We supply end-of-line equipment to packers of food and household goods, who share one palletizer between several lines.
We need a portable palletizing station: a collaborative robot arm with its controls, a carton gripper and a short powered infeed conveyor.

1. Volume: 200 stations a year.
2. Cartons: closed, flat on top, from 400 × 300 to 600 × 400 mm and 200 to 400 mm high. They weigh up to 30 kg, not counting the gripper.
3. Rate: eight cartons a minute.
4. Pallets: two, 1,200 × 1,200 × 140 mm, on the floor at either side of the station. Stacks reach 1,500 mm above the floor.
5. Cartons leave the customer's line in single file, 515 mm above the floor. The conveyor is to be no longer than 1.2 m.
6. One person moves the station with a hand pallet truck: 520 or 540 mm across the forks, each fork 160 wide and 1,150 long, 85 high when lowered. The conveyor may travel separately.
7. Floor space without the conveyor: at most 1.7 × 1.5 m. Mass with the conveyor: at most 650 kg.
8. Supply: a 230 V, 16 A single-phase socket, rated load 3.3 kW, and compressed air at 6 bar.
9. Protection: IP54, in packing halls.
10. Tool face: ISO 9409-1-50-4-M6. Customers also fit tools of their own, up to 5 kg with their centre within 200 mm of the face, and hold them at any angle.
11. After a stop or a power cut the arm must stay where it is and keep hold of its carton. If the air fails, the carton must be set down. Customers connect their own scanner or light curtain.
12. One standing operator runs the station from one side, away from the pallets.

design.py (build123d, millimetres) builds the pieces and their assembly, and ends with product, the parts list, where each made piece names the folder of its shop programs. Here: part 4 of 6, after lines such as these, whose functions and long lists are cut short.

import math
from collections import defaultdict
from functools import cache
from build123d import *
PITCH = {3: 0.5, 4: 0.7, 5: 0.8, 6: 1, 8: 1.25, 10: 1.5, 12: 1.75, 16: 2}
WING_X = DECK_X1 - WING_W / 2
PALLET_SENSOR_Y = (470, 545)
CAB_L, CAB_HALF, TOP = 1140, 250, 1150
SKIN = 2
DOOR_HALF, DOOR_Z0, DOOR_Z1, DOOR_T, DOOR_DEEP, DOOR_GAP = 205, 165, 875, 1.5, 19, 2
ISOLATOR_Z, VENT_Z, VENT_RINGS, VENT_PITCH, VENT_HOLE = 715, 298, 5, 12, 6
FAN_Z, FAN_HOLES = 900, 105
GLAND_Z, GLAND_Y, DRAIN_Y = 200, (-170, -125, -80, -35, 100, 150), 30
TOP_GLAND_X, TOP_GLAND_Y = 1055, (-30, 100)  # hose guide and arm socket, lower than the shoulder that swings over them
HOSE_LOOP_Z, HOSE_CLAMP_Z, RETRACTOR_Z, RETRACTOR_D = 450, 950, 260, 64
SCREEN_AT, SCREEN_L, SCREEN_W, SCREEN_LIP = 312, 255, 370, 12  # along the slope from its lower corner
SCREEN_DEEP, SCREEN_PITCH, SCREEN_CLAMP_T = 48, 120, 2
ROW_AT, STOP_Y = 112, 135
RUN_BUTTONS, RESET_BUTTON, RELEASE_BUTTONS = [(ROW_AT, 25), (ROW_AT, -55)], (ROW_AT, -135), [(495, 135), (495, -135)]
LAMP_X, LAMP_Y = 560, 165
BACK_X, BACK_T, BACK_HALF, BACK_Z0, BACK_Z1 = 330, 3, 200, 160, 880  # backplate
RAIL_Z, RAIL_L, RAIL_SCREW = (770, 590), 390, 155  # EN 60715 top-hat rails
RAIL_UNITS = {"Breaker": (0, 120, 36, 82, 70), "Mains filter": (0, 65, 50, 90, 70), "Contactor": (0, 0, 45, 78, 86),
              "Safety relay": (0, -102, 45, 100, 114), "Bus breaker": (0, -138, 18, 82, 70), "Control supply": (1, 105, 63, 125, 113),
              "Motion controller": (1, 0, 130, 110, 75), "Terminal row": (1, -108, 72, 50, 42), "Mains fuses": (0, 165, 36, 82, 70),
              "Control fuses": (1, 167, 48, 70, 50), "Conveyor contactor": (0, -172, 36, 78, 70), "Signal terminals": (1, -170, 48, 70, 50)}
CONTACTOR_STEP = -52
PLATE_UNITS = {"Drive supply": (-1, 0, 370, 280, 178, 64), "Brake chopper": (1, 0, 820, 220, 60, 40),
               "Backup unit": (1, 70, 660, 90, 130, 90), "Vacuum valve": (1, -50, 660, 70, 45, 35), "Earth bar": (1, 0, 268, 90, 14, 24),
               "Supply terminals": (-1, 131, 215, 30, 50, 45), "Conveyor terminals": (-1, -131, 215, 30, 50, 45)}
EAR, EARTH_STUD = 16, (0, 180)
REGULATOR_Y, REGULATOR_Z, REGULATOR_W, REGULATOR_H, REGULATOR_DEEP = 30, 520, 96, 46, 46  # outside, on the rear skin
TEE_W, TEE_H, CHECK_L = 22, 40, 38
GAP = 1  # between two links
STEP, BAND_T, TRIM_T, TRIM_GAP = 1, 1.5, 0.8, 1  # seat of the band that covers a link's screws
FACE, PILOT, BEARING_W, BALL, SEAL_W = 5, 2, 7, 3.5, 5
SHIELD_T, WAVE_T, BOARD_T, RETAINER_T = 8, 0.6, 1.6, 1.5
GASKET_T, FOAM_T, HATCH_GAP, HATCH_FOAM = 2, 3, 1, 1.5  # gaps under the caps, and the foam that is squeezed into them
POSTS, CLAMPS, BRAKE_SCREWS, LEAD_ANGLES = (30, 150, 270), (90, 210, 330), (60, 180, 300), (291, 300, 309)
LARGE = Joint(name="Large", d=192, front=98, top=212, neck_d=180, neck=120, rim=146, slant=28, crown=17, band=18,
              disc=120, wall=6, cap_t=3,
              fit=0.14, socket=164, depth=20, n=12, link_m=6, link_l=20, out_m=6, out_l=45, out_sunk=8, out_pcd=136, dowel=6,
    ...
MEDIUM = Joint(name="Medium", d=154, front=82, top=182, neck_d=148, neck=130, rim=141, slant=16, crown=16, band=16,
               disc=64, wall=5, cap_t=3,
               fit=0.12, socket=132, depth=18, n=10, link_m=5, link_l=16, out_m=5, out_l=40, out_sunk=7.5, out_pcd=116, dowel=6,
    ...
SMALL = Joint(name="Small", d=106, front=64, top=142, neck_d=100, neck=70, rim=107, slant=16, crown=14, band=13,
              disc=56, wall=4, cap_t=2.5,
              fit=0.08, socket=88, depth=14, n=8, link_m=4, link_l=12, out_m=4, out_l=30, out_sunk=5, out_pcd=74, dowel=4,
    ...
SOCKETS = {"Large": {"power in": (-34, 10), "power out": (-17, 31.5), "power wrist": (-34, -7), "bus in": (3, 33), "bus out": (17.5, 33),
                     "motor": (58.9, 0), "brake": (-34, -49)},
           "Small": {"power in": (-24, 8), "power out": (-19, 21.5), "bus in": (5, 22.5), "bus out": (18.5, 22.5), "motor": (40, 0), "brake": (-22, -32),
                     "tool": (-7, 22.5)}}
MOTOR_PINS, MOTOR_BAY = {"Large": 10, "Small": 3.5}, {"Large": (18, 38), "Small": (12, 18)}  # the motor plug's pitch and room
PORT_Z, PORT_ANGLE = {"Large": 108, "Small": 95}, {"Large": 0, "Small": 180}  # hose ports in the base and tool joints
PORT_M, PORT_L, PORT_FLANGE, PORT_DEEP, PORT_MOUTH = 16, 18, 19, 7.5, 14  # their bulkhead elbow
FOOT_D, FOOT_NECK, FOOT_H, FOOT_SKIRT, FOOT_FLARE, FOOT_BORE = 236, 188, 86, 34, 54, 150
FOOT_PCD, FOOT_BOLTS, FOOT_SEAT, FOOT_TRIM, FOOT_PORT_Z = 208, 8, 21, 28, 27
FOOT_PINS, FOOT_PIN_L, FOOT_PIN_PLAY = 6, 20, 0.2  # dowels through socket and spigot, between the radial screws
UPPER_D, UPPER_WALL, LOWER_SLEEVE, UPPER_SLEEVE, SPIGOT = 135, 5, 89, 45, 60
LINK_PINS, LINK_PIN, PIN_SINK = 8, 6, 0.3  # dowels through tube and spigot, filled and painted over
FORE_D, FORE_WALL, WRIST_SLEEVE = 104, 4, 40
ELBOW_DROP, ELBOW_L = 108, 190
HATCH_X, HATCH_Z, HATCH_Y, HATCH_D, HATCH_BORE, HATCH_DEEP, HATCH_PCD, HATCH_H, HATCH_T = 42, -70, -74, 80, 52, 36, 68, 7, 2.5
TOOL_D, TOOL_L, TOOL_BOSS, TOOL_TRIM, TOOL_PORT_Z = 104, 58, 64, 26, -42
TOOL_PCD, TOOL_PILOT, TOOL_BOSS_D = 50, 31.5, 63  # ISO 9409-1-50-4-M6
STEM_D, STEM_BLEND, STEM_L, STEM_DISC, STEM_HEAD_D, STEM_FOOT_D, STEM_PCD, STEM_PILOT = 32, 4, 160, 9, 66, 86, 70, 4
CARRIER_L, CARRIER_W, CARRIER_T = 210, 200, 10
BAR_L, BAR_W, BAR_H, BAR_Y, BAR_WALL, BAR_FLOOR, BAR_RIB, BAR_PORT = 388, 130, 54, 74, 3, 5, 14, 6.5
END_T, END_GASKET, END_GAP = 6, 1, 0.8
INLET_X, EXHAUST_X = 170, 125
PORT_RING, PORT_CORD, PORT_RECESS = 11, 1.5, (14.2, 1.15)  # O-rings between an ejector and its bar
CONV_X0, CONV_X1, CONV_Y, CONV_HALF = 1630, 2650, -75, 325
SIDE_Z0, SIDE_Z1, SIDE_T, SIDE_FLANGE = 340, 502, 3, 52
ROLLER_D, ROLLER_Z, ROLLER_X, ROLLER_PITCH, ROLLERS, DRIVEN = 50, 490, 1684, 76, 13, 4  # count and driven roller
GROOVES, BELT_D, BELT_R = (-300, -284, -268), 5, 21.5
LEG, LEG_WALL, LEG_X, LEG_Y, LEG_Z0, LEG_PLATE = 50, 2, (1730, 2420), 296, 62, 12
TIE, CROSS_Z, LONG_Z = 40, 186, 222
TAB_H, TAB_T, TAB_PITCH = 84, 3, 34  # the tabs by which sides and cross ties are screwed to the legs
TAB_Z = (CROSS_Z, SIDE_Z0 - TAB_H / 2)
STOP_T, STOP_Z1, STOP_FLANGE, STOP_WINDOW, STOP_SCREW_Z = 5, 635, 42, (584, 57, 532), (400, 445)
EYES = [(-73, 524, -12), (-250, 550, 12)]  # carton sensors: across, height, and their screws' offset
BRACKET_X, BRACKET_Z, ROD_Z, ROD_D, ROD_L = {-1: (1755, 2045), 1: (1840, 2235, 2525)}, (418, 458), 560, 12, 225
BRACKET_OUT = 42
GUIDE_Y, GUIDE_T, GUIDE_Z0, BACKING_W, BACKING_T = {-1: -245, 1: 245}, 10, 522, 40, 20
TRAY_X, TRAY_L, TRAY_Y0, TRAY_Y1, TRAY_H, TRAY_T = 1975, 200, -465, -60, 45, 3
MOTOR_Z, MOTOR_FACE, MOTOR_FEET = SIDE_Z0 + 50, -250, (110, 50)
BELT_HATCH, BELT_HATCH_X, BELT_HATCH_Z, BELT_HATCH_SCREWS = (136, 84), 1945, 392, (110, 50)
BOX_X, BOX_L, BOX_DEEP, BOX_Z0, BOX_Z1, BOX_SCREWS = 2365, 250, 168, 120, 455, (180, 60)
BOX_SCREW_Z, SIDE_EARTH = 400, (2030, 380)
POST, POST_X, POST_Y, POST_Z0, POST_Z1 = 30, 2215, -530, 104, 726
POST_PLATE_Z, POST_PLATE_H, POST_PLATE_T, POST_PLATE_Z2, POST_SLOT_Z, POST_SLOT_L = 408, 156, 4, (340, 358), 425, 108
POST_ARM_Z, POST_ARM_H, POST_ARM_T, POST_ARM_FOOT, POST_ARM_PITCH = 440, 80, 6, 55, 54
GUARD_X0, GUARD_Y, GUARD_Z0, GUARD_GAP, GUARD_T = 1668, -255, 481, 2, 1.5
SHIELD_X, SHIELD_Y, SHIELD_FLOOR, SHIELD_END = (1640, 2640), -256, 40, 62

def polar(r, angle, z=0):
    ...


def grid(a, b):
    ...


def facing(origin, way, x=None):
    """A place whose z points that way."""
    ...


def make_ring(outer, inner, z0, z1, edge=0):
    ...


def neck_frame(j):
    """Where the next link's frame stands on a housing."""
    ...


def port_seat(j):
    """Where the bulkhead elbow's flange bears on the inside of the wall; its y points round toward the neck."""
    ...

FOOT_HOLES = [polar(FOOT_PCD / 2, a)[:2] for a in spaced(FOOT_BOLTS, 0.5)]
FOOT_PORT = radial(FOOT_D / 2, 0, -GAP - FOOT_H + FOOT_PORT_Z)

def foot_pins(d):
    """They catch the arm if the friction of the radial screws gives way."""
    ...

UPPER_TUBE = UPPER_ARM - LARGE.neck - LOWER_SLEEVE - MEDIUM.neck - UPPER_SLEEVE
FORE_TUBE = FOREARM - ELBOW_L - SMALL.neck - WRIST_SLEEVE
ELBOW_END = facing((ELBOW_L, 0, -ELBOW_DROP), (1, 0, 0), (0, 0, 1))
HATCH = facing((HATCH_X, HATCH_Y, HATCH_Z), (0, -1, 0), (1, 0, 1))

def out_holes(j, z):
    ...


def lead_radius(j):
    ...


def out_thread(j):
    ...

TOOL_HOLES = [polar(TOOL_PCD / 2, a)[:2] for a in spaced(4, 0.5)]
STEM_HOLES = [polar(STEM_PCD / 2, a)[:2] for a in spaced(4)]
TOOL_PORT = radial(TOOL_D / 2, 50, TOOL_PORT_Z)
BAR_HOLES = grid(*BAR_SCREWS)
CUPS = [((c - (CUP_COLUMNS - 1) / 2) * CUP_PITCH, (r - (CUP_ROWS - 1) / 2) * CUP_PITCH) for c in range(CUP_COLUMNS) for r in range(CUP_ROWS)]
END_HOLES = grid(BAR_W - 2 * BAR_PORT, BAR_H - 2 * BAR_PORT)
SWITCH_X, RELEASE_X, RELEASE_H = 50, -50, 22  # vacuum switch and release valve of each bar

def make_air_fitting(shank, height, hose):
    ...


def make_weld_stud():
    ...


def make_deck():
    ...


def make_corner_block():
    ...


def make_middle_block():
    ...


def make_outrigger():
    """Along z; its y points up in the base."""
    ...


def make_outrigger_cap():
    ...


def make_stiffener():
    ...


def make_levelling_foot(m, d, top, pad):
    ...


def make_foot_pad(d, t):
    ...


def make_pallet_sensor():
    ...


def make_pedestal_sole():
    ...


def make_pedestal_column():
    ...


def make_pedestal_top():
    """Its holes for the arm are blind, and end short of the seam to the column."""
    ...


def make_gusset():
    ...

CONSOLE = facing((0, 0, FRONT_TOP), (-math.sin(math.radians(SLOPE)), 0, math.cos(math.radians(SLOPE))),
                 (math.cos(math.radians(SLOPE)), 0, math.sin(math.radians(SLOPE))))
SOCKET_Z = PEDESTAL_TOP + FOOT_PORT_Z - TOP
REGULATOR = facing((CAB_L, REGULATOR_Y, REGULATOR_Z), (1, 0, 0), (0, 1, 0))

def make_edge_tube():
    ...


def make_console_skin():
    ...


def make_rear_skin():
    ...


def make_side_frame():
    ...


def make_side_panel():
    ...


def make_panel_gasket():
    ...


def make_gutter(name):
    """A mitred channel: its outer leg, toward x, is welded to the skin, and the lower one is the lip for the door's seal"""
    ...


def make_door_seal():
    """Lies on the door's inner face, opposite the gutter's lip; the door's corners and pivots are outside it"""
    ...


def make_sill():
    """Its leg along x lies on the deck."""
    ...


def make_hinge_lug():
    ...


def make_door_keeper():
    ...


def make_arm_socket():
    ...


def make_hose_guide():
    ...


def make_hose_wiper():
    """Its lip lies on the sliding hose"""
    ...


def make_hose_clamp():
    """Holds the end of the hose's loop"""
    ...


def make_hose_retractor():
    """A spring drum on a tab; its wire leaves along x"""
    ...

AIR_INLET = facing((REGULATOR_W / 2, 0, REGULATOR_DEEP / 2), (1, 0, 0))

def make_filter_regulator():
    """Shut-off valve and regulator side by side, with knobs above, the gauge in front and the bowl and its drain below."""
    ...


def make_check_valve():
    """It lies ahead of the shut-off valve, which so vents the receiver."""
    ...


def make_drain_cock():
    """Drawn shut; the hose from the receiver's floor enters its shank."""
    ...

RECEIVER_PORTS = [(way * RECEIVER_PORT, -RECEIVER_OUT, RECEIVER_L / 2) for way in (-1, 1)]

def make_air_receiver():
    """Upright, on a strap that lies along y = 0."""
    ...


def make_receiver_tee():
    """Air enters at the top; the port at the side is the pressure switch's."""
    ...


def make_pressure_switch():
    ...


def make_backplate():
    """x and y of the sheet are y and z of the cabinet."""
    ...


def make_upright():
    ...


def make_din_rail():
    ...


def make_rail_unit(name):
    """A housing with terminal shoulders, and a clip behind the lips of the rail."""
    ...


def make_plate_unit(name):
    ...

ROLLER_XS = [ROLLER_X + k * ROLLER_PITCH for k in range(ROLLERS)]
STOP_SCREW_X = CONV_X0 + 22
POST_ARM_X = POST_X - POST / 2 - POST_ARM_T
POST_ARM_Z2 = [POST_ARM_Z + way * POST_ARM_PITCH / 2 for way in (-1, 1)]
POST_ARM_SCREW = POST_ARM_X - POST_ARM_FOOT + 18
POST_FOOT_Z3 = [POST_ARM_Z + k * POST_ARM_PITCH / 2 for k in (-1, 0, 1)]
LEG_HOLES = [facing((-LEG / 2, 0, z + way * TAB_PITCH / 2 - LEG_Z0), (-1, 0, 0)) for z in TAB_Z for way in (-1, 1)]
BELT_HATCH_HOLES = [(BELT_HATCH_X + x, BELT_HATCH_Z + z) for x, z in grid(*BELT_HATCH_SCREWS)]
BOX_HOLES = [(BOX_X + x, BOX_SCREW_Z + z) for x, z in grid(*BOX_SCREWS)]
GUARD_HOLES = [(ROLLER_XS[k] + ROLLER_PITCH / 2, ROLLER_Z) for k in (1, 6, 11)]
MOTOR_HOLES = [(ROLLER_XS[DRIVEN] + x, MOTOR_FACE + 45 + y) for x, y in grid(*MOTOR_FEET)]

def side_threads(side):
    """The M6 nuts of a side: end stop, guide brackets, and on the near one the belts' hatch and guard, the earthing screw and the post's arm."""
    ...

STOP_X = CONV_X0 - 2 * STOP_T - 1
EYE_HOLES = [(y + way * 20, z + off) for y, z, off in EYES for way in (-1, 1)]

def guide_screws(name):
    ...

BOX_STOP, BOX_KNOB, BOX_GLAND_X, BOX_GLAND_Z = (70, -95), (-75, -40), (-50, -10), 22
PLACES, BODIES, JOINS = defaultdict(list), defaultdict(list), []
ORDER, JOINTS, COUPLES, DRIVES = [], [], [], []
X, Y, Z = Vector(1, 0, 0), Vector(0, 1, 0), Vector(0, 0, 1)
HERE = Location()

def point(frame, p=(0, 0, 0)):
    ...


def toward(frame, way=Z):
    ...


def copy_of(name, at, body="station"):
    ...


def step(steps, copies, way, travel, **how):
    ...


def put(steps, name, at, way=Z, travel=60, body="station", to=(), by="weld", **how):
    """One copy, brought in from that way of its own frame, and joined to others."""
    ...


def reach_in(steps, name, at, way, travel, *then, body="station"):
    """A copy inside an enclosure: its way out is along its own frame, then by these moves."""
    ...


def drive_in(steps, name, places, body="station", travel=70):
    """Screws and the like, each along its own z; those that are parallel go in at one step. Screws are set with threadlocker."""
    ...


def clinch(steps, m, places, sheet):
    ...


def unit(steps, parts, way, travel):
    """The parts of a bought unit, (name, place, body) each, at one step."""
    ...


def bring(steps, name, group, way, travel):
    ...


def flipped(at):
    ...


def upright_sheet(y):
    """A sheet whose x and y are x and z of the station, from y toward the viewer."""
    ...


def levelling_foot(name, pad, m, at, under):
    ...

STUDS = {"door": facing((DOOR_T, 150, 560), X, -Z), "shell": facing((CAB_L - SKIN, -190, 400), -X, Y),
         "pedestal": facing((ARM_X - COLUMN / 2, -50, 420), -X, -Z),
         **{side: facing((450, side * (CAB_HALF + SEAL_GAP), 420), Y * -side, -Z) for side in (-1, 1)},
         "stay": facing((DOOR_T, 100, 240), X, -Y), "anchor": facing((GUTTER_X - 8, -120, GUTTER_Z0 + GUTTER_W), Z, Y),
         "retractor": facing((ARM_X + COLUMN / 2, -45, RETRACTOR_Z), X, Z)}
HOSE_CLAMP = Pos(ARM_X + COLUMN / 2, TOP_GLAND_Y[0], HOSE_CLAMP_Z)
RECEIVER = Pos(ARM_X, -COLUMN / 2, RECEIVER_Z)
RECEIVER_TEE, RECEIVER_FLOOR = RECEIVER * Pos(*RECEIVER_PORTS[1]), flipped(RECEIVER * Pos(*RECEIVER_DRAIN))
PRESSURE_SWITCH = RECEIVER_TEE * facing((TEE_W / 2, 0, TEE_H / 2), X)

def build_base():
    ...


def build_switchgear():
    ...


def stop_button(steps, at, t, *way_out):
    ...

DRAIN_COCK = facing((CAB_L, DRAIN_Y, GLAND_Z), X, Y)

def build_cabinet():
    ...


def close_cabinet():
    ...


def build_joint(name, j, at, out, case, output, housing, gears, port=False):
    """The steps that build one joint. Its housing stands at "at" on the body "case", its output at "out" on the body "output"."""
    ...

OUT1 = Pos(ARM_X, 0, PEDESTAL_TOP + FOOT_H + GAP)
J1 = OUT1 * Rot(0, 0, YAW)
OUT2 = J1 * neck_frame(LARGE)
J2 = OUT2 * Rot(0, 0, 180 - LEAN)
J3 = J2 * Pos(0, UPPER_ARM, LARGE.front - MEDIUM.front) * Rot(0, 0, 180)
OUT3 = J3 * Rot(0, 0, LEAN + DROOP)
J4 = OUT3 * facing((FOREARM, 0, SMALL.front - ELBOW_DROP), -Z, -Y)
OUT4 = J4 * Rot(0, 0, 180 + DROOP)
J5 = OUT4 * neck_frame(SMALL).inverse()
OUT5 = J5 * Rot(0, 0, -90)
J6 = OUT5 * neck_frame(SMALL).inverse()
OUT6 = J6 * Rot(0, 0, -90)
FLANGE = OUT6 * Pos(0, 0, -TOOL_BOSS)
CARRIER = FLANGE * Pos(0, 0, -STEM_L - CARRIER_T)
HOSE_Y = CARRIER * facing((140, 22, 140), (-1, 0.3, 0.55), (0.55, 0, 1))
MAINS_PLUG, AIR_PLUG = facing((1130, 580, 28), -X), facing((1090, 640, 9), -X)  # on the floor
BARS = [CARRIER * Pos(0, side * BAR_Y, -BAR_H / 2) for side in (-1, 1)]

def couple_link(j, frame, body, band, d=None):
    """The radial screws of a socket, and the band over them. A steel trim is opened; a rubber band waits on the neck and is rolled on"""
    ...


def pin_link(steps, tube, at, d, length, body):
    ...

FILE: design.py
def build_arm():
    foot = put(ORDER, "Arm foot", OUT1)
    drive_in(ORDER, "Cap screw M10x35", [OUT1 * Pos(x, y, FOOT_SEAT - GAP - FOOT_H) for x, y in FOOT_HOLES])
    drive_in(ORDER, "Base connector", [OUT1 * FOOT_PORT])
    bring(ORDER, "base joint", build_joint("base", LARGE, J1, OUT1, "shoulder", "station", "Base housing", "Base", port=True), Z, 60)
    pins = [OUT1 * pin * Pos(0, 0, -PIN_SINK - FOOT_PIN_L) for pin in foot_pins(FOOT_NECK - 2 * STEP)]
    JOINS.extend([pin, foot, "press"] for pin in drive_in(ORDER, "Foot dowel", pins, travel=30))
    JOINS.append([couple_link(LARGE, OUT1, "station", "Foot trim", FOOT_NECK), foot, "glue"])
    bring(ORDER, "shoulder joint", build_joint("shoulder", LARGE, J2, OUT2, "upper arm", "shoulder", "Shoulder housing", "Shoulder"), toward(J2), 60)
    JOINS.append([couple_link(LARGE, OUT2, "shoulder", "Shoulder band"), "Base housing-1", "press"])

    group, lower, upper = [], J2 * neck_frame(LARGE), J3 * neck_frame(MEDIUM)
    sleeve = put(group, "Lower sleeve", lower, body="upper arm")
    tube = put(group, "Upper arm tube", lower * Pos(0, 0, LOWER_SLEEVE - GAP), Z, SPIGOT + 10, body="upper arm", to=[sleeve], by="glue")
    put(group, "Upper sleeve", upper, -Z, SPIGOT + 10, body="upper arm", to=[tube], by="glue")
    pin_link(group, tube, PLACES["Upper arm tube"][0], UPPER_D, UPPER_TUBE, "upper arm")
    bring(ORDER, "upper arm", group, toward(lower), 60)
    JOINS.append([couple_link(LARGE, lower, "upper arm", "Upper arm band"), "Shoulder housing-1", "press"])
    bring(ORDER, "elbow joint", build_joint("elbow", MEDIUM, J3, OUT3, "upper arm", "forearm", "Elbow housing", "Elbow"), toward(lower), 60)
    JOINS.append([couple_link(MEDIUM, upper, "upper arm", "Elbow trim"), "Elbow housing-1", "glue"])

    group, wrist = [], J4 * neck_frame(SMALL)
    elbow = put(group, "Forearm elbow", OUT3, body="forearm")
    tube = put(group, "Forearm tube", OUT3 * ELBOW_END, Z, SPIGOT + 10, body="forearm", to=[elbow], by="glue")
    put(group, "Wrist sleeve", wrist, -Z, SPIGOT + 10, body="forearm", to=[tube], by="glue")
    pin_link(group, tube, PLACES["Forearm tube"][0], FORE_D, FORE_TUBE, "forearm")
    bring(ORDER, "forearm", group, toward(OUT3, -Z), 60)
    JOINS.append([couple_link(MEDIUM, OUT3, "forearm", "Elbow band"), elbow, "press"])
    put(ORDER, "Hatch gasket", OUT3 * HATCH, body="forearm", to=[elbow], by="glue")
    put(ORDER, "Forearm cap", OUT3 * HATCH * Pos(0, 0, HATCH_GAP), body="forearm")
    drive_in(ORDER, "Cap screw M3x8", [OUT3 * HATCH * Pos(*polar(HATCH_PCD / 2, a, HATCH_GAP + 3)) for a in POSTS], "forearm")

    for name, at, out, case, output, housing in (("wrist pitch", J4, OUT4, "forearm", "wrist", "Wrist housing"),
                                                 ("wrist roll", J5, OUT5, "wrist", "hand", "Wrist housing"),
                                                 ("tool turn", J6, OUT6, "hand", "gripper", "Tool housing")):
        neck = at * neck_frame(SMALL)
        bring(ORDER, name + " joint", build_joint(name, SMALL, at, out, case, output, housing, "Wrist", housing == "Tool housing"), toward(neck, -Z), 40)
        JOINS.append([couple_link(SMALL, neck, case, "Wrist band"), f"{housing}-{len(PLACES[housing])}", "press"])
    flange = put(ORDER, "Tool flange", OUT6, -Z, 40, "gripper")
    JOINS.append([couple_link(SMALL, OUT6, "gripper", "Tool trim", TOOL_D), flange, "glue"])
    drive_in(ORDER, "Tool socket", [OUT6 * TOOL_PORT], "gripper", 20)
    put(ORDER, "Dowel 6x12", FLANGE * Pos(TOOL_PCD / 2, 0, -6), -Z, 20, "gripper", [flange], "press")


def build_gripper():
    body = "gripper"
    put(ORDER, "Stem", FLANGE, -Z, 30, body)
    drive_in(ORDER, "Cap screw M6x20", [flipped(FLANGE * Pos(x, y, -STEM_DISC)) for x, y in TOOL_HOLES], body, STEM_L + 20)
    put(ORDER, "Carrier plate", CARRIER, -Z, 30, body)
    drive_in(ORDER, "Sunk screw M6x20", [flipped(CARRIER * Pos(x, y, 0)) for x, y in STEM_HOLES], body, 30)
    for k, at in enumerate(BARS):
        group = []
        put(group, "Gripper bar", at, body=body)
        pump, rib = [], at * Pos(0, 0, BAR_H / 2 - BAR_RIB)
        put(pump, "Ejector", rib, body=body)
        drive_in(pump, "Ejector seal", [rib * Pos(x, 0, PORT_CORD / 2 - PORT_RECESS[1]) for x in (INLET_X, EXHAUST_X)], body, 10)
        group += [{"group": f"ejector {k + 1}", "steps": pump}, {"put": [f"@ejector {k + 1}"], "path": [toward(at, Z * -3), toward(at, X * 110)]}]
        put(group, "Air fitting", at * Pos(INLET_X, 0, BAR_H / 2), Z, 30, body)
        put(group, "Silencer", at * Pos(EXHAUST_X, 0, BAR_H / 2), Z, 30, body)
        for end in (-1, 1):
            face = at * facing((end * BAR_L / 2, 0, 0), X * end, Y)
            put(group, "Bar gasket", face, body=body)
            put(group, "Bar end", face * Pos(0, 0, END_GAP), body=body)
            drive_in(group, "Button screw M5x16", [face * Pos(y, z, END_GAP + END_T) for y, z in END_HOLES], body, 30)
        step(group, [copy_of("Suction cup", at * Pos(x, y, -BAR_H / 2), body) for x, y in CUPS], -Z, 20)
        bring(ORDER, f"gripper bar {k + 1}", group, -Z, 40)
        drive_in(ORDER, "Button screw M6x16", [at * Pos(x, y, BAR_H / 2 + CARRIER_T) for x, y in BAR_HOLES], body, 30)
        put(ORDER, "Vacuum switch", at * Pos(SWITCH_X, 0, BAR_H / 2 + CARRIER_T), Z, 30, body)
        put(ORDER, "Release valve", at * Pos(RELEASE_X, 0, BAR_H / 2 + CARRIER_T), Z, 30, body)
    put(ORDER, "Hose Y", HOSE_Y, X, 150, body)


CONVEYOR = Pos(0, CONV_Y, 0)
CONTROL_BOX = CONVEYOR * Pos(BOX_X, -CONV_HALF, BOX_Z0)
CARTON_EYES = [CONVEYOR * facing((STOP_X, y, z), -X, -Y) for y, z, off in EYES]

def build_conveyor():
    steps, at = ORDER, CONVEYOR
    wall = lambda side, x, z, out=0: at * facing((x, side * (CONV_HALF + out), z), Y * side, X)
    leg_place = lambda side, x: at * Pos(x, side * LEG_Y, LEG_Z0) * Rot(0, 0, 180 * LEG_X.index(x))
    tab_place = lambda side, x, z: leg_place(side, x) * facing((-LEG / 2, 0, z - LEG_Z0), -X, Y)
    sides, legs = {}, {}
    for side, name in ((-1, "Near side"), (1, "Far side")):
        sides[side] = put(steps, name, at)
        clinch(steps, 6, [flipped(wall(side, x, z, -SIDE_T)) for x, z in side_threads(side)], sides[side])
        for x in LEG_X:
            legs[side, x] = put(steps, "Leg", leg_place(side, x), -Z, 30)
            put(steps, "Leg plate", at * Pos(x, side * LEG_Y, LEG_Z0 - LEG_PLATE), -Z, 30, to=[legs[side, x]])
            JOINS.extend([nut, legs[side, x], "crimp"] for nut in drive_in(steps, "Rivet nut M8", [leg_place(side, x) * hole for hole in LEG_HOLES], travel=25))
            put(steps, "Leg tab", tab_place(side, x, TAB_Z[1]), to=[sides[side]])
        put(steps, "Long tie", at * facing((LEG_X[0] + LEG / 2, side * LEG_Y, LONG_Z), X, Y), X * side, to=[legs[side, x] for x in LEG_X])
    for x, way in zip(LEG_X, (-1, 1)):
        group = []
        tie = put(group, "Cross tie", at * Pos(x + way * (LEG / 2 + TAB_T - TIE / 2), 0, CROSS_Z) * upright_sheet(LEG_Y - LEG / 2))
        for side in sides:
            put(group, "Leg tab", tab_place(side, x, CROSS_Z), to=[tie])
        bring(steps, f"cross tie at {x}", group, X * way, 70)
        drive_in(steps, "Button screw M8x16", [leg_place(side, x) * hole * Pos(0, 0, TAB_T) for side in sides for hole in LEG_HOLES])
    shield = put(steps, "Belt shield", at, Z, 200, to=[sides[-1]])
    tray = put(steps, "Motor tray", at, -Z, 30, to=[sides[-1]])
    clinch(steps, 6, [flipped(at * Pos(x, y, SIDE_Z0 - TRAY_T)) for x, y in MOTOR_HOLES], tray)
    for side, x in legs:
        levelling_foot("Conveyor foot", "Conveyor foot pad", 12, at * Pos(x, side * LEG_Y), LEG_Z0 - LEG_PLATE)

    group, high = [], BOX_Z1 - BOX_Z0
    unit(group, [("Control box", CONTROL_BOX, "station"), ("Speed controller", CONTROL_BOX * Pos(-20, -1.5, 70), "station")], -Y, 60)
    stop_button(group, CONTROL_BOX * Pos(*BOX_STOP, high), 1.5, Z * -60, Y * -BOX_DEEP)
    for gland in [CONTROL_BOX * facing((x, 0, BOX_GLAND_Z), Y) for x in BOX_GLAND_X]:
        drive_in(group, "Cable gland", [gland])
        reach_in(group, "Gland nut", flipped(gland * Pos(0, 0, -1.5)), Z, 20, Z * 15, Y * -BOX_DEEP)
    put(group, "Control box door", CONTROL_BOX, -Y)
    for z in (0.18 * high, 0.72 * high):
        put(group, "Control box hinge", CONTROL_BOX * Pos(BOX_L / 2 - 12, -BOX_DEEP - 4, z), -Y)
    put(group, "Control box latch", CONTROL_BOX * Pos(-BOX_L / 2, -80, 0.44 * high), -X)
    bring(steps, "control box", group, -Y, 60)
    for x, z in BOX_HOLES:
        reach_in(steps, "Cap screw M6x12", flipped(wall(-1, x, z, -SIDE_T)), Z, 20, Z * 200)
    JOINS.append([reach_in(steps, "Cable bush", flipped(wall(-1, BOX_X, BOX_SCREW_Z, -SIDE_T)), Z, 20, Z * 200), sides[-1], "press"])
    put(steps, "Cable bush", at * facing((BOX_X, SHIELD_Y, BOX_SCREW_Z), Y), to=[shield], by="press")

    motor = at * facing((ROLLER_XS[DRIVEN], MOTOR_FACE, MOTOR_Z), Y, -X)
    case, pulley = copy_of("Gearmotor", motor), copy_of("Motor pulley", motor, "pulley")
    steps.append({"put": [case, pulley], "path": [[0, 30, 0], [0, 0, 200]]})
    drive_in(steps, "Cap screw M6x16", [at * Pos(x, y, SIDE_Z0 + 6) for x, y in MOTOR_HOLES])
    JOINTS.append({"name": "conveyor", "type": "hinge", "on": "station", "moves": "pulley", "at": point(motor), "axis": [0, 1, 0]})
    DRIVES.append({"joint": "conveyor", "by": [case, pulley], "rated": 5, "peak": 8, "speed": 600, "brake": False})
    shells = []
    for k, x in enumerate(ROLLER_XS):
        axis, name = at * facing((x, 0, ROLLER_Z), Y, X), f"roller {k + 1}"
        shells.append(unit(steps, [("Roller", axis, name), ("Roller axle", axis, "station")], Z, 60)[0])
        JOINTS.append({"name": name, "type": "hinge", "on": "station", "moves": name, "at": point(axis), "axis": [0, 1, 0]})
    belts = [copy_of("Motor belt", motor * Pos(0, 0, GROOVES[-1] - MOTOR_FACE) * Rot(0, 0, 90))]
    COUPLES.append({"follows": f"roller {DRIVEN + 1}", "drive": "conveyor", "between": [shells[DRIVEN], pulley], "belt": belts[0]})
    for k in [*range(DRIVEN, ROLLERS - 1), *range(DRIVEN - 1, -1, -1)]:
        belts.append(copy_of("Roller belt", at * facing((ROLLER_XS[k], GROOVES[k % 2], ROLLER_Z), Y, X)))
        led, leads = (k + 1, k) if k >= DRIVEN else (k, k + 1)
        COUPLES.append({"follows": f"roller {led + 1}", "drive": f"roller {leads + 1}", "between": [shells[led], shells[leads]], "belt": belts[-1]})
    steps.append({"put": belts, "in_place": "wound"})
    drive_in(steps, "Button screw M8x16", [wall(side, x, ROLLER_Z) for side in sides for x in ROLLER_XS])
    put(steps, "Control box knob", CONTROL_BOX * Pos(*BOX_KNOB, high))
    put(steps, "Belt hatch", wall(-1, BELT_HATCH_X, BELT_HATCH_Z))
    put(steps, "Belt guard", at)
    drive_in(steps, "Button screw M6x12", [wall(-1, x, z, SIDE_T) for x, z in BELT_HATCH_HOLES] + [wall(-1, x, z, GUARD_T) for x, z in GUARD_HOLES]
             + [wall(-1, *SIDE_EARTH)])

    group = []
    put(group, "End stop", at)
    drive_in(group, "Carton sensor", CARTON_EYES)
    drive_in(group, "Cap screw M4x25", [at * facing((STOP_X - 20, y, z), -X) for y, z in EYE_HOLES])
    bring(steps, "end stop", group, -X, 60)
    drive_in(steps, "Button screw M6x12", [wall(side, STOP_SCREW_X, z, STOP_T) for side in sides for z in STOP_SCREW_Z])

    for side, rail, strips in ((-1, "Near rail", ["Near guide"]), (1, "Far rail", ["Far guide", "Stop guide"])):
        face, brackets = GUIDE_Y[side], [at * Pos(x, side * CONV_HALF, 0) * Rot(0, 0, 90 - 90 * side) for x in BRACKET_X[side]]
        for bracket in brackets:
            put(steps, "Guide bracket", bracket, Y)
            drive_in(steps, "Cap screw M6x16", [bracket * facing((0, 8, z), Y) for z in BRACKET_Z])
        group = []
        put(group, rail, at * upright_sheet(face + side * (GUIDE_T + BACKING_T / 2) + BACKING_T / 2))
        drive_in(group, "Guide rod", [at * facing((x, face + side * (GUIDE_T + BACKING_T), ROD_Z), Y * side) for x in BRACKET_X[side]])
        for strip in strips:
            put(group, strip, at * upright_sheet(face + side * GUIDE_T / 2 + GUIDE_T / 2), Z * side)
            for x in guide_screws(strip):
                drive_in(group, "Sunk screw M6x40" if x in BRACKET_X[side] else "Sunk screw M6x25", [at * facing((x, face, ROD_Z), Y * -side)])
        bring(steps, rail.lower(), group, Y * -side, 160)
        drive_in(steps, "Star knob", [bracket * Pos(0, BRACKET_OUT, ROD_Z + ROD_D / 2) for bracket in brackets])

    group = []
    put(group, "Post arm", at)
    put(group, "Sensor post", at * Pos(POST_X, POST_Y, POST_Z0), X)
    drive_in(group, "Cap screw M6x25", [at * facing((POST_ARM_X, POST_Y, z), -X) for z in POST_ARM_Z2])
    put(group, "Post plate", at * facing((POST_X, POST_Y - POST / 2, POST_PLATE_Z), -Y, X))
    drive_in(group, "Cap screw M6x25", [at * facing((POST_X, POST_Y - POST / 2 - POST_PLATE_T, z), -Y) for z in POST_PLATE_Z2])
    bring(steps, "post", group, -Y, 80)
    drive_in(steps, "Button screw M6x16", [wall(-1, POST_ARM_SCREW, z, POST_ARM_T) for z in POST_FOOT_Z3])


def copies(name, piece):
    return [piece.moved(at) for at in PLACES[name]]


# ================================================================ cables and hoses
CABLES = []
RED, DARK, BLUE, MILKY, VIOLET, EARTH = "red rubber", "black rubber", "#1f5fb0 rubber", "white rubber", "#5a3a8a rubber", "#7ab62a rubber"
# Power cores, bus and air hose, all of torsion grade, lie side by side in the middle of a joint's tube, at these angles.
LANES = {"plus": (90, RED), "minus": (270, DARK), "bus": (180, VIOLET), "air": (0, MILKY)}
ARM = [("station", "shoulder", LARGE, J1), ("shoulder", "upper arm", LARGE, J2), ("forearm", "upper arm", MEDIUM, J3),
       ("wrist", "forearm", SMALL, J4), ("hand", "wrist", SMALL, J5), ("gripper", "hand", SMALL, J6)]  # output, case, size, frame


def lay(d, finish, corners, bend=4):
    """A cable through (body, corner), rounded to "bend" diameters or as much as the straights allow."""
    points = [Vector(*p) for body, p in corners]
    ways = [(b - a).normalized() for a, b in zip(points, points[1:])]
    halves = [0, *(math.radians(a.get_angle(b)) / 2 for a, b in zip(ways, ways[1:])), 0]
    wanted = [bend * d * math.tan(half) for half in halves]
    room = [1, *(min(1, (b - a).length / (s + t + 1e-9)) for a, b, s, t in zip(points, points[1:], wanted, wanted[1:])), 1]
    through = [(corners[0][0], points[0], ways[0])]
    for k in range(1, len(points) - 1):
        body, t, (before, after) = corners[k][0], wanted[k] * min(room[k:k + 2]), ways[k - 1:k + 1]
        crown = [(body, points[k] + (after - before).normalized() * t * math.tan(halves[k] / 2), (before + after).normalized())] if halves[k] > 0.5 else []
        through += [(body, points[k] - before * t, before), *crown, (body, points[k] + after * t, after)]
    through.append((corners[-1][0], points[-1], ways[-1]))
    through = [b for a, b in zip([None, *through], through) if not a or (a[1] - b[1]).length > 0.5]
    CABLES.append({"d": d, "finish": finish, "through": [[body, [round(v, 2) for v in p], [round(v, 4) for v in way]] for body, p, way in through]})


def on(body, frame, *corners):
    return [(body, point(frame, p)) for p in corners]


def fixed(*corners):
    return on("station", HERE, *corners)


def core(j, lane):
    return {"air": 6, "bus": 4}.get(lane, 3 if j is SMALL else 4.5)


def in_lane(k, lane, z):
    j, frame = ARM[k][2:]
    return point(frame, polar({"air": 2.2, "bus": 3.2}.get(lane, 4.2) if j is SMALL else 5, LANES[lane][0], z))


def pin_of(j, lane, way):
    x, y = SOCKETS["Small" if j is SMALL else "Large"]["bus " + way.replace("wrist", "in") if lane == "bus" else "power " + way]
    off = {"plus": 1, "minus": -1}.get(lane, 0) * (2.5 if j is SMALL or way == "wrist" else 3.6)
    return (x + off, y) if way == "out" else (x, y + off)


def arch(j, lane):
    """The height at which a lane crosses over the board."""
    return j.top - {"air": 6.5, "bus": 12 if j is SMALL else 20}.get(lane, 8.5 if j is SMALL else 14)


def from_board(k, lane, way):
    output, case, j, frame = ARM[k]
    return on(case, frame, *[(*pin_of(j, lane, way), z) for z in (j.board + BOARD_T, arch(j, lane))])


def down_tube(k, lane):
    output, case, j, frame = ARM[k]
    return [(case, in_lane(k, lane, arch(j, lane))), (case, in_lane(k, lane, j.tube1 - 6)), (output, in_lane(k, lane, 0))]


def down_neck(k, lane, x, z):
    """Over the board's flat edge and down beside the motor, to turn into the neck at x, z."""
    output, case, j, frame = ARM[k]
    r, top = (j.case_d + j.d) / 4 - j.wall / 2, 0.7 * pin_of(j, lane, "out")[0] if lane != "air" else 0
    return on(case, frame, (top, math.sqrt(r * r - top * top), arch(j, lane)), (x, r + 0.3, z))


def meeting(k, other, lane):
    """Where the lane of another joint's tube points into this joint's neck."""
    x, y, z = point(ARM[k][3].inverse(), in_lane(other, lane, 0))
    return x, z


def wire_arm():
    across = {"plus": -7, "minus": -13, "bus": 9, "air": 1}
    for lane, (angle, finish) in LANES.items():
        board = lambda k, way: from_board(k, lane, way) * (lane != "air")
        neck_to_tube = lambda k, other: down_neck(k, lane, *meeting(k, other, lane)) + down_tube(other, lane)[::-1]
        x = across[lane]
        spans = [(LARGE, board(0, "out") + neck_to_tube(0, 1) + board(1, "in")[::-1]),
                 (LARGE, board(1, "out") + down_neck(1, lane, x, LARGE.front) + down_neck(2, lane, -x, MEDIUM.front)[::-1] + board(2, "out")[::-1]),
                 (SMALL, board(2, "wrist") + down_tube(2, lane) + [("forearm", in_lane(2, lane, x - ELBOW_DROP))]
                  + down_neck(3, lane, x / 2, SMALL.front + 6 - x)[::-1] + board(3, "out")[::-1]),
                 (SMALL, board(4, "out") + neck_to_tube(4, 3) + board(3, "in")[::-1]),
                 (SMALL, board(5, "out") + neck_to_tube(5, 4) + board(4, "in")[::-1])]
        if lane == "air":
            x, z = meeting(0, 1, lane)
            mouth = ((0, PORT_MOUTH - 11, -PORT_DEEP), (0, PORT_MOUTH + 7, -PORT_DEEP))
            inlet = on("shoulder", J1 * port_seat(LARGE), *mouth) + on("shoulder", J1, *[polar(84, a, PORT_Z["Large"]) for a in (35, 60)], (x, 88, z))
            x, z = meeting(5, 4, lane)
            outlet = on("hand", J6, (x, 48.5, z), polar(45.6, 112, z + 8), polar(45.6, 130, PORT_Z["Small"] - 10)) + on("hand", J6 * port_seat(SMALL), *mouth[::-1])
            lay(6, finish, inlet + down_tube(1, lane)[::-1] + spans[1][1] + spans[2][1] + down_tube(3, lane) + down_neck(4, lane, *meeting(4, 3, lane))[::-1]
                + down_tube(4, lane) + outlet, 3.2)
            continue
        side, z = {"plus": 4, "minus": -4}.get(lane, 0), FOOT_PORT_Z - GAP - FOOT_H - 5 * (lane == "bus")
        foot = on("station", OUT1, *[(x, side, z) for x in (FOOT_D / 2 - 10, 50)]) + [("station", in_lane(0, lane, z))]
        for j, corners in [(LARGE, foot + down_tube(0, lane)[::-1] + board(0, "in")[::-1]), *spans]:
            lay(core(j, lane), finish, corners, 3.5)

    for output, case, j, frame in ARM:
        board = "Small" if j is SMALL else "Large"
        sockets, winding, edge, over = SOCKETS[board], j.stack0 + (j.stack + j.winding) / 2, (j.board_d + j.lead) / 2 + 0.1, j.top - 2.1 * j.lead - 3.6
        for k, (a, finish) in enumerate(zip(LEAD_ANGLES, (RED, DARK, BLUE))):  # round the board's edge, and into the socket from above
            pin, level = (sockets["motor"][0], (1 - k) * MOTOR_PINS[board]), j.shield1 + 0.42 * j.post
            lay(j.lead, finish, on(case, frame, polar(lead_radius(j), a, winding), polar(lead_radius(j), a, level - 3 * (j is not MEDIUM)), polar(edge, a, level + 4),
                                   polar(edge, a, over), (*pin, over), (*pin, j.board + BOARD_T)), 3.2)
        for off, finish in ((-1, RED), (1, DARK)):
            pin = Vector(sockets["brake"][0] + off, sockets["brake"][1], j.shield1 + 11)
            lay(1.4, finish, on(case, frame, polar(j.brake / 2, math.degrees(math.atan2(pin.Y, pin.X)), pin.Z), pin, (pin.X, pin.Y, j.board)))

    tool = SOCKETS["Small"]["tool"]
    lay(3, DARK, on("hand", J6, (*tool, SMALL.board + BOARD_T), (*tool, arch(SMALL, "bus")), (0, 0, arch(SMALL, "bus")), (0, 0, SMALL.tube1 - 6))
        + on("gripper", OUT6, (0, 0, 0), (0, 0, TOOL_PORT_Z)) + on("gripper", OUT6 * TOOL_PORT, (0, 0, -8)), 3.5)


def wire_gripper():
    top, high = CARRIER_T + 12, CARRIER_T + 6
    lay(4, MILKY, on("gripper", OUT6 * TOOL_PORT, (0, 0, 12), (0, 0, 30)) + on("gripper", CARRIER, (SWITCH_X, BAR_Y, 70), (SWITCH_X, BAR_Y, top)))
    lay(4, MILKY, on("gripper", CARRIER, (SWITCH_X, BAR_Y - 8.5, high), (SWITCH_X, 8.5 - BAR_Y, high)))
    for off in (-1.1, 1.1):  # the release valves' two leads
        lay(2, MILKY, on("gripper", CARRIER, (SWITCH_X - 8.5, BAR_Y, high + 4 + off), (RELEASE_X + 8, BAR_Y, high + 4 + off)))
        lay(2, MILKY, on("gripper", CARRIER, (RELEASE_X, BAR_Y - 8, top + 4 + off), (RELEASE_X, 8 - BAR_Y, top + 4 + off)))
    lay(8, MILKY, on("hand", J6 * port_seat(SMALL), (0, 0, PORT_L), (0, 0, 60)) + on("hand", HERE, (1500, 95, 1705), (1520, 135, 1625))
        + on("gripper", CARRIER, (50, 35, 85), (-10, 45, 55), (-120, 55, 12), (-105, 90, 85), (30, 80, 185)) + on("gripper", HOSE_Y, (0, 0, 55), (0, 0, 20)), 12)
    for side, bar in zip((-1, 1), BARS):
        lay(8, MILKY, on("gripper", HOSE_Y, (0, side * 7, -20), (0, side * 7, -45)) + on("gripper", bar, (INLET_X, 0, BAR_H / 2 + 62), (INLET_X, 0, BAR_H / 2 + 20)), 8)
    # Half a turn of the base draws 250 mm of hose through the guide; the retractor pulls it back into a loop that can give 500.
    x, y, back = TOP_GLAND_X, TOP_GLAND_Y[0], point(HOSE_CLAMP, (12, 0, 0))[0]
    lay(8, DARK, fixed(*terminal("Vacuum valve", 1, 0), (480, -50, 715), (620, -190, 900), (back, -190, 1040), (back, y, 1040), (back, y, HOSE_LOOP_Z),
                       (x, y, HOSE_LOOP_Z), (x, y, TOP + 50), (x + 32, y, 1300))
        + on("shoulder", J1 * port_seat(LARGE), (0, 0, 156), (0, 0, PORT_L)), 7)
    lay(1.5, "zinc steel", on("station", STUDS["retractor"], (RETRACTOR_D + 12, 0, 13)) + fixed(((x + back) / 2, y, HOSE_LOOP_Z - 4)))


def terminal(name, end, across, out=32, k=0):
    """A terminal on a unit's top (1) or bottom (-1), and the corner beyond it."""
    if name in RAIL_UNITS:
        rail, y, w, h, deep = RAIL_UNITS[name]
        x, z = BACK_X - 20, RAIL_Z[rail]
    else:
        side, y, z, w, h, deep = PLATE_UNITS[name]
        x = BACK_X + side * 22
    return [(x, y + across + k * CONTACTOR_STEP, z + end * (h / 2 + lift)) for lift in (0, out)]


def in_front(start, x, end):
    """From one terminal to another, in front of the switchgear."""
    return fixed(*start, (x, *start[1][1:]), (x, *end[1][1:]), *end[::-1])


def through_plate(start, y, z, *beyond):
    """From a terminal through a cable way of the backplate."""
    return fixed(*start, (BACK_X - 140, *start[1][1:]), (BACK_X - 140, y, z), (BACK_X + 90, y, z), *beyond)


def to_gland(start, k, lift=0, aside=0):
    """From a terminal past the pedestal and out by a rear gland."""
    y, side = GLAND_Y[k] + aside, math.copysign(1, GLAND_Y[k])
    z = 185 + 24 * k % 72 + 3 * lift + aside
    return through_plate(start, 0.55 * y, 230 + lift, (600, side * 195, z), (960, side * 195, z), (1060, y, GLAND_Z + lift), (CAB_L + 70, y, GLAND_Z + lift))


def coil(x, y, r, z, d, turns, start=200):
    return fixed(*[(x + p[0], y + 0.8 * p[1], p[2]) for p in (polar(r - 3 * (k % 5), start + 60 * k, z + d * k / 5) for k in range(6 * turns))])

def wire_cabinet():
    row = lambda end, across, out=32: terminal("Terminal row", end, across, out)
    pc = lambda end, across, out=32: terminal("Motion controller", end, across, out)
    relay = lambda end, across, out=32: terminal("Safety relay", end, across, out)
    signal = lambda end, across, out=32: terminal("Signal terminals", end, across, out)
    bar = lambda end, across: terminal("Earth bar", end, across, 25)
    lay(10, DARK, to_gland(terminal("Supply terminals", -1, 3, 42), 5) + fixed((1270, 330, 140), (1260, 460, 150), (1250, 560, 30))
        + on("station", MAINS_PLUG, (0, 0, -60), (0, 0, 0)))
    for name, side in (("Supply terminals", 1), ("Conveyor terminals", -1)):
        y, z = EARTH_STUD
        lay(4, EARTH, fixed(*terminal(name, -1, -10 * side, 20), (BACK_X - 22, y + 40 * side, z), (BACK_X - 1, y + 5 * side, z)))
    lay(4, EARTH, through_plate(row(-1, -31, 20), -75, 503, (BACK_X + 90, 6, 330), *bar(1, 6)[::-1]))
    to_stud = lambda name, body="station": on(body, STUDS[name], (60, 0, 20), (5, 0, 3))
    lay(3.5, EARTH, fixed(*bar(1, 36), (400, 36, 365), (400, 225, 365), (120, 225, 365), (70, 140, 400)) + to_stud("door", "door"))
    lay(3.5, EARTH, fixed(*bar(1, -38), (420, -120, 320), (600, -150, 320), (1050, -150, 400)) + to_stud("shell"))
    lay(3.5, EARTH, fixed(*bar(1, -10)) + to_stud("pedestal"))
    for side in (-1, 1):
        lay(3.5, EARTH, fixed(*bar(1, 24 * side), (520, 90 * side, 380), (520, 170 * side, 280)) + to_stud(side))
    # The stay, 340 long, is taut at 90 degrees, before the door bears on the edge of the doorway.
    lay(3, "zinc steel", on("door", STUDS["stay"], (5, 0, 2.5), (25, 0, 30)) + fixed((135, 10, 185), (100, -70, 185)) + on("station", STUDS["anchor"], (12, -25, 6), (5, 0, 2.5)), 10)
    for start, y, x in ((terminal("Supply terminals", 1, 0, 28), -10, 170), (terminal("Breaker", 1, 0), 10, 150)):
        lay(7, DARK, fixed(*start, (x, *start[1][1:]), (x, 150 + y, 330), (50 + y, 165, 300))
            + on("door", HERE, (50 + y, 165, 640), (100, 120, ISOLATOR_Z + y), (105, 0, ISOLATOR_Z + y), (DOOR_T + 67, 0, ISOLATOR_Z + y)))
    lay(7, DARK, fixed(*terminal("Breaker", -1, 4, 28), *terminal("Mains filter", -1, -4, 24)[::-1]))
    lay(7, DARK, in_front(terminal("Mains filter", 1, 14), 185, terminal("Drive supply", 1, 120)))
    lay(6, DARK, fixed(*terminal("Mains filter", 1, 0, 52), *terminal("Mains fuses", 1, 0, 56)[::-1]))
    lay(5, DARK, fixed(*terminal("Mains fuses", -1, -10, 40), *terminal("Control supply", 1, 20, 24)[::-1]))
    lay(5, DARK, in_front(terminal("Mains fuses", -1, 8, 22), 197, terminal("Conveyor contactor", -1, 8, 24)))
    lay(5, DARK, in_front(terminal("Conveyor contactor", -1, -8, 24), 150, terminal("Conveyor terminals", 1, 0, 28)))
    lay(7, RED, in_front(terminal("Drive supply", 1, 0), 165, terminal("Bus breaker", 1, 0)))
    lay(7, RED, in_front(terminal("Bus breaker", -1, 0), 190, terminal("Contactor", -1, 0)))
    lay(7, RED, fixed(*terminal("Contactor", 1, 0), *terminal("Contactor", 1, 0, k=1)[::-1]))
    lay(7, RED, fixed(*terminal("Contactor", -1, 0, 48, 1), *row(1, 4, 56)[::-1]))
    lay(7, DARK, fixed(*terminal("Drive supply", 1, -30, 50), *row(-1, 30, 50)[::-1]))
    lay(7, DARK, through_plate(row(-1, 18, 22), -90, 495, (BACK_X + 90, -110, 740), *terminal("Brake chopper", -1, -100, 50)[::-1]))
    x, y = TOP_GLAND_X, TOP_GLAND_Y[1]
    lay(10, DARK, through_plate(row(-1, 4, 40), 20, 495, (600, 170, 600), (x, 170, 900), (x, y - 3, 1030), (x, y - 3, TOP - 10)), 3.3)
    lay(5, VIOLET, through_plate(signal(-1, 12, 45), 35, 490, (600, 160, 615), (x - 12, 180, 905), (x, y + 5, 1030), (x, y + 5, TOP - 10)))
    lay(11, DARK, fixed((x, y - 45, TOP + SOCKET_Z), (x, 0, TOP + SOCKET_Z)) + on("station", OUT1 * FOOT_PORT, (0, 0, 60)))
    fuse = lambda end, across, out=22: terminal("Control fuses", end, across, out)
    backup = lambda across: terminal("Backup unit", -1, across, 40)
    lay(5, BLUE, through_plate(terminal("Control supply", -1, 0, 18), 85, 503, (BACK_X + 90, 100, 555), *backup(30)[::-1]))
    lay(5, BLUE, through_plate(fuse(1, 0), 50, 503, (BACK_X + 90, 70, 555), *backup(0)[::-1]))
    lay(5, RED, through_plate(row(-1, 11, 30), -30, 503, (BACK_X + 90, 40, 555), *backup(-30)[::-1]))
    lay(5, BLUE, fixed(*fuse(-1, -16, 50), *pc(-1, 52, 29)[::-1]))
    lay(3, BLUE, fixed(*relay(1, 11, 22), *terminal("Conveyor contactor", 1, 0, 33)[::-1]))
    lay(3, BLUE, in_front(pc(1, -62, 14), 270, signal(1, 16, 34)))
    lay(4, BLUE, through_plate(pc(-1, 35, 40), -10, 486, (560, -130, 500), (660, -222, 915), (950, -222, 915), (950, -169, 870)) + on("station", PRESSURE_SWITCH, (0, 0, 40)))
    lay(4, BLUE, in_front(fuse(-1, 0), 205, relay(-1, -6, 18)))
    lay(4, VIOLET, in_front(pc(1, -55, 20), 262, signal(1, 6, 40)))
    lay(4, BLUE, fixed(*relay(-1, 6, 24), *pc(1, -40, 45)[::-1]))
    lay(4, BLUE, fixed(*relay(-1, -16, 36), *signal(1, -6, 59)[::-1]))
    for k in (0, 1):
        lay(3, BLUE, fixed(*relay(1, 8 - 8 * k, 42 - 26 * k), *terminal("Contactor", 1, -16, 53 - 26 * k, k)[::-1]))
    lay(4, BLUE, fixed(*relay(1, -8, 60), (200, STOP_Y, 870)) + on("station", CONSOLE, (ROW_AT, STOP_Y, -75), (ROW_AT, STOP_Y, -SKIN - 42)))
    for p, across in zip([RESET_BUTTON, *RELEASE_BUTTONS], (-18, 17, -13)):
        start = relay(1, across, 70)
        lay(3, BLUE, fixed(*start) + on("station", CONSOLE * Pos(*p), (0, 0, -74), (0, 0, -34)))
    ends = [(CONSOLE * Pos(*p), 34) for p in RUN_BUTTONS] + [(Pos(LAMP_X, side * LAMP_Y, TOP), 12) for side in (-1, 1)] + [(CONSOLE * Pos(SCREEN_AT, 0), SCREEN_DEEP)]
    for k, (at, deep) in enumerate(ends):
        start, x = pc(1, 12 * k - 28, 18), 205 - 5 * k
        lay(3 if deep < 48 else 6, BLUE, fixed(*start[:1], (start[1][0], start[1][1], start[1][2] + 6), (x, start[1][1], start[1][2] + 6), (x, start[1][1], 895))
            + on("station", at, (0, 0, -deep - 40), (0, 0, -deep)))
    for off, finish in ((-1.5, RED), (1.5, DARK)):
        z = FAN_Z + off
        lay(2, finish, through_plate(fuse(-1, 14 + off, 34), 70 + off, 490, (600, 185 + off, 700), (1060, 185 + off, z), (CAB_L - 15, 120, z), (CAB_L - 15, 60, z)))
        lay(2, finish, through_plate(pc(-1, off - 50, 14), off - 60, 490, (BACK_X + 90, off - 70, 590), *terminal("Vacuum valve", -1, off - 20, 45)[::-1]))
    lay(8, BLUE, on("station", RECEIVER * Pos(*RECEIVER_PORTS[0]), (0, 0, 18), (0, 0, 50), (-90, 0, 50), (-90, 0, -300))
        + fixed((480, -35, 546), *terminal("Vacuum valve", -1, 15, 91)[::-1]))

    y = GLAND_Y[3]
    lay(8, BLUE, on("station", REGULATOR, *[(-REGULATOR_W / 2 - out, 0, REGULATOR_DEEP / 2) for out in (0, 45)])
        + fixed((1225, y, 300), (1225, y, GLAND_Z), (1040, y, GLAND_Z), (1010, -169, 330), (1010, -169, 945))
        + on("station", RECEIVER_TEE, (0, 0, TEE_H + 55), (0, 0, TEE_H)))
    lay(8, BLUE, on("station", RECEIVER_FLOOR, (0, 0, 18), (0, 0, 75)) + fixed((960, -120, 260)) + on("station", DRAIN_COCK, (0, 0, -90), (0, 0, -10)))
    lay(8, BLUE, on("station", REGULATOR * AIR_INLET, (0, 0, CHECK_L), (0, 0, CHECK_L + 70)) + fixed((1200, 170, 300), (1250, -20, 190)) + coil(1300, -105, 78, 138, 12, 3, 180)
        + fixed((1330, 20, 225), (1270, 200, 225), (1200, 470, 150), (1190, 600, 10)) + on("station", AIR_PLUG, (0, 0, -50), (0, 0, 0)), 8)
    for k, y in enumerate(side * y for side in (-1, 1) for y in PALLET_SENSOR_Y):
        (a, b), near, far = grid(4.6, 4.6)[k], WING_X - 5, WING_X + 20 + 8 * (k % 2)
        lay(4, DARK, to_gland(pc(-1, 10 * k - 10, 20 + 5 * k), 4, a, b)
            + fixed((WING_X + a, b, GLAND_Z - 20), (WING_X + a, b, 80), (far, math.copysign(80, y), 85), (far, y, 85), (near, y, 85)))


def wire_conveyor():
    box = lambda *corners: on("station", CONTROL_BOX, *corners)
    enter = lambda k: box(*[(BOX_GLAND_X[k], y, z) for y, z in ((115, 90), (115, BOX_GLAND_Z), (-50, BOX_GLAND_Z), (-50, 70))])
    run = [(1250, -170, 185), (1340, -260, 170), (1500, -370, 140), (1600, -455, 330), (1685, -425, 320), (1685, -320, 270), (2230, -320, 270)]
    lay(8, DARK, to_gland(terminal("Conveyor terminals", -1, -3, 42), 2) + coil(1335, -165, 66, 140, 13, 2, 180) + fixed(*run) + enter(0))
    lay(6, DARK, to_gland(terminal("Signal terminals", -1, -8, 60), 1) + fixed(*[(x - 8, y + 8, z + 3) for x, y, z in run]) + enter(1))
    hang = ([(1608, -235, 519), (1606, -165, 430), (1606, -30, 328), (1680, -60, 300), (1640, -190, 230), (1500, -340, 138)],
            [(1608, -415, 550), (1608, -500, 475), (1606, -478, 345), (1500, -400, 136)])
    for k, eye in enumerate(CARTON_EYES):
        lay(5, DARK, to_gland(terminal("Motion controller", -1, -25 - 10 * k, 24 + 6 * k), 0, 0, 5.4 * k - 2.7)
            + fixed((1290, -250 - 15 * k, 135), (1400, -270 - 25 * k, 135), *hang[k][::-1]) + on("station", eye, (47, 0, 10)), 8)
    x, high = ROLLER_XS[DRIVEN], BOX_SCREW_Z - BOX_Z0
    lay(7, DARK, on("station", CONVEYOR, (x, MOTOR_FACE + 175, MOTOR_Z), (x, MOTOR_FACE + 215, MOTOR_Z), (BOX_X, MOTOR_FACE + 215, BOX_SCREW_Z)) + box((0, -40, high), (0, -40, 190)))
    lay(4, BLUE, box((*BOX_STOP, BOX_Z1 - BOX_Z0 - 43.5), (*BOX_STOP, 240), (20, -55, 230), (20, -55, 190)))


SWING = {"near": (-108.8, 15.8), "far": (84.1, 87.1)}  # base and tool over the two pallets
OVER_BELT = {"base": -15, "shoulder": 36, "elbow": -24.5, "wrist pitch": 11.4, "wrist roll": 0, "tool turn": 12}
PICK = {"shoulder": 52.5, "elbow": -23.9, "wrist pitch": 28.6}
OVER_PALLET = {"shoulder": 34.2, "elbow": -21.1, "wrist pitch": 13.1, "wrist roll": 0}
PLACE = {"shoulder": 56.7, "elbow": -21.4, "wrist pitch": 35.3}
SHOW = []
for k, (base, tool) in enumerate(SWING.values()):
    carry = {"base": (base + OVER_BELT["base"]) / 2, "shoulder": 20, "elbow": -25, "wrist pitch": -5, "wrist roll": math.copysign(10, base)}
    SHOW += [{"move": move, "seconds": seconds} for move, seconds in (
        ({**OVER_BELT, "conveyor": -600 * (k + 1)}, 1.4), (PICK, 0.6), (OVER_BELT, 0.7), (carry, 1),
        ({**OVER_PALLET, "base": base, "tool turn": tool}, 1), (PLACE, 0.8), (OVER_PALLET, 0.5))]  # ten cartons a minute

# ================================================================ the product
STEEL, SHEET, ALU, CAST = "mild steel S235", "steel DC01", "aluminium 6061-T6", "aluminium A356"
WHITE, GREY, BLACK, CREAM = "#eef1f1 paint", "#6e757e paint", "#101216 paint", "#d2d6cc paint"
CAP, BAND, ORANGE, GREEN = "#17181b plastic", "#7f8a8c rubber", "#f07c14 plastic", "#18dca0 plastic"


def made(folder, material, finish, **more):
    return {"folder": folder, "material": material, "finish": finish, **more}


def bought(name, material, finish, grams, threads=None, **more):
    return {"bought": name, "material": material, "finish": finish, "grams": grams, **({"threads": threads} if threads else {}), **more}


def stud(d, z0, z1, pitch=None):
    return [{"male": True, "d": d, "pitch": pitch or PITCH[d], "from": [0, 0, z0], "to": [0, 0, z1]}]


def holes(d, mouths, run, pitch=None, way=Z):
    return [{"male": False, "d": d, "pitch": pitch or PITCH[d], "from": list(p), "to": list(Vector(p) + way * run)} for p in mouths]


def ring_threads(j):
    return holes(j.out_m, out_holes(j, FACE + j.spline_l), out_thread(j))


def link_fit(j, d, size, frame=HERE):
    return {"features": [{"at": point(frame, (d / 2, 0, -GAP - j.depth / 2)), "size": size}]}


NECKS = {"Base housing": LARGE, "Shoulder housing": LARGE, "Elbow housing": MEDIUM, "Wrist housing": SMALL, "Tool housing": SMALL}
LINK_SOCKETS = {"Arm foot": LARGE, "Forearm elbow": MEDIUM, "Tool flange": SMALL}
LINK_SPIGOTS = {"Large output flange": LARGE, "Lower sleeve": LARGE, "Medium output flange": MEDIUM, "Upper sleeve": MEDIUM,
                "Small output flange": SMALL, "Wrist sleeve": SMALL}
BARREL, COLLAR = stud(22, 0, -12, 1), holes(22, [(0, 0, 0)], -12, 1)

if __name__ == "__main__":
    for build in (build_base, build_switchgear, build_cabinet, build_arm, build_gripper, close_cabinet, build_conveyor,
                  wire_arm, wire_gripper, wire_cabinet, wire_conveyor):
        build()
    assembly = Compound(children=[
        *copies("Deck", make_deck()),  # Deck
        *copies("Stiffener", make_stiffener()),  # Stiffener
        *copies("Corner block", make_corner_block()),  # Corner block
        *copies("Middle block", make_middle_block()),  # Middle block
        *copies("Outrigger", make_outrigger()),  # Outrigger
        *copies("Outrigger cap", make_outrigger_cap()),  # Outrigger cap
        *copies("Upright", make_upright()),  # Upright
        *copies("Levelling foot", make_levelling_foot(16, 120, 105, 9)),  # Levelling foot
        *copies("Foot pad", make_foot_pad(120, 9)),  # Foot pad
        *copies("Wing foot", make_levelling_foot(16, 120, 126, 9)),  # Wing foot
        *copies("Wing foot pad", make_foot_pad(120, 9)),  # Wing foot pad
        *copies("Steady foot", make_levelling_foot(10, 45, 100, 6)),  # Steady foot
        *copies("Steady foot pad", make_foot_pad(45, 6)),  # Steady foot pad
        *copies("Conveyor foot", make_levelling_foot(12, 70, 100, 4)),  # Conveyor foot
        *copies("Conveyor foot pad", make_foot_pad(70, 4)),  # Conveyor foot pad
        *copies("Pallet sensor", make_pallet_sensor()),  # Pallet sensor
        *copies("Pedestal sole", make_pedestal_sole()),  # Pedestal sole
        *copies("Pedestal column", make_pedestal_column()),  # Pedestal column
        *copies("Gusset", make_gusset()),  # Gusset
        *copies("Pedestal top", make_pedestal_top()),  # Pedestal top
        *copies("Backplate", make_backplate()),  # Backplate
        *copies("Mounting rail", make_din_rail()),  # Mounting rail
        *copies("Breaker", make_rail_unit("Breaker")),  # Breaker
        *copies("Bus breaker", make_rail_unit("Bus breaker")),  # Bus breaker
        *copies("Mains filter", make_rail_unit("Mains filter")),  # Mains filter
        *copies("Contactor", make_rail_unit("Contactor")),  # Contactor
        *copies("Safety relay", make_rail_unit("Safety relay")),  # Safety relay
        *copies("Control supply", make_rail_unit("Control supply")),  # Control supply
        *copies("Motion controller", make_rail_unit("Motion controller")),  # Motion controller
        *copies("Terminal row", make_rail_unit("Terminal row")),  # Terminal row
        *copies("Signal terminals", make_rail_unit("Signal terminals")),  # Signal terminals
        *copies("Supply terminals", make_plate_unit("Supply terminals")),  # Supply terminals
        *copies("Conveyor terminals", make_plate_unit("Conveyor terminals")),  # Conveyor terminals
        *copies("Mains fuses", make_rail_unit("Mains fuses")),  # Mains fuses
        *copies("Control fuses", make_rail_unit("Control fuses")),  # Control fuses
        *copies("Conveyor contactor", make_rail_unit("Conveyor contactor")),  # Conveyor contactor
        *copies("Drive supply", make_plate_unit("Drive supply")),  # Drive supply
        *copies("Brake chopper", make_plate_unit("Brake chopper")),  # Brake chopper
        *copies("Backup unit", make_plate_unit("Backup unit")),  # Backup unit
        *copies("Filter regulator", make_filter_regulator()),  # Filter regulator
        *copies("Air receiver", make_air_receiver()),  # Air receiver
        *copies("Receiver fitting", make_air_fitting(7, 18, 8)),  # Receiver fitting
        *copies("Check valve", make_check_valve()),  # Check valve
        *copies("Receiver tee", make_receiver_tee()),  # Receiver tee
        *copies("Drain cock", make_drain_cock()),  # Drain cock
        *copies("Pressure switch", make_pressure_switch()),  # Pressure switch
        *copies("Vacuum valve", make_plate_unit("Vacuum valve")),  # Vacuum valve
        *copies("Earth bar", make_plate_unit("Earth bar")),  # Earth bar
        *copies("Earth lug", make_ring(10, 5.3, 0, 1)),  # Earth lug
        *copies("Stay eye", make_ring(10, 5.3, 0, 1)),  # Stay eye
        *copies("Weld stud", make_weld_stud()),  # Weld stud
        *copies("Hose clamp", make_hose_clamp()),  # Hose clamp
        *copies("Hose retractor", make_hose_retractor()),  # Hose retractor
        *copies("Hose guide", make_hose_guide()),  # Hose guide
        *copies("Hose wiper", make_hose_wiper()),  # Hose wiper
        *copies("Arm socket", make_arm_socket()),  # Arm socket
        *copies("Console skin", make_console_skin()),  # Console skin
        *copies("Rear skin", make_rear_skin()),  # Rear skin
        *copies("Door jamb", make_gutter("Door jamb")),  # Door jamb
        *copies("Door sill", make_gutter("Door sill")),  # Door sill
        *copies("Door head", make_gutter("Door head")),  # Door head
        *copies("Hinge lug", make_hinge_lug()),  # Hinge lug
        *copies("Door keeper", make_door_keeper()),  # Door keeper
        *copies("Edge tube", make_edge_tube()),  # Edge tube
        *copies("Sill", make_sill()),  # Sill
        *copies("Side frame", make_side_frame()),  # Side frame
        *copies("Side panel", make_side_panel()),  # Side panel
        *copies("Panel gasket", make_panel_gasket()),  # Panel gasket
        *copies("Door seal", make_door_seal()),  # Door seal
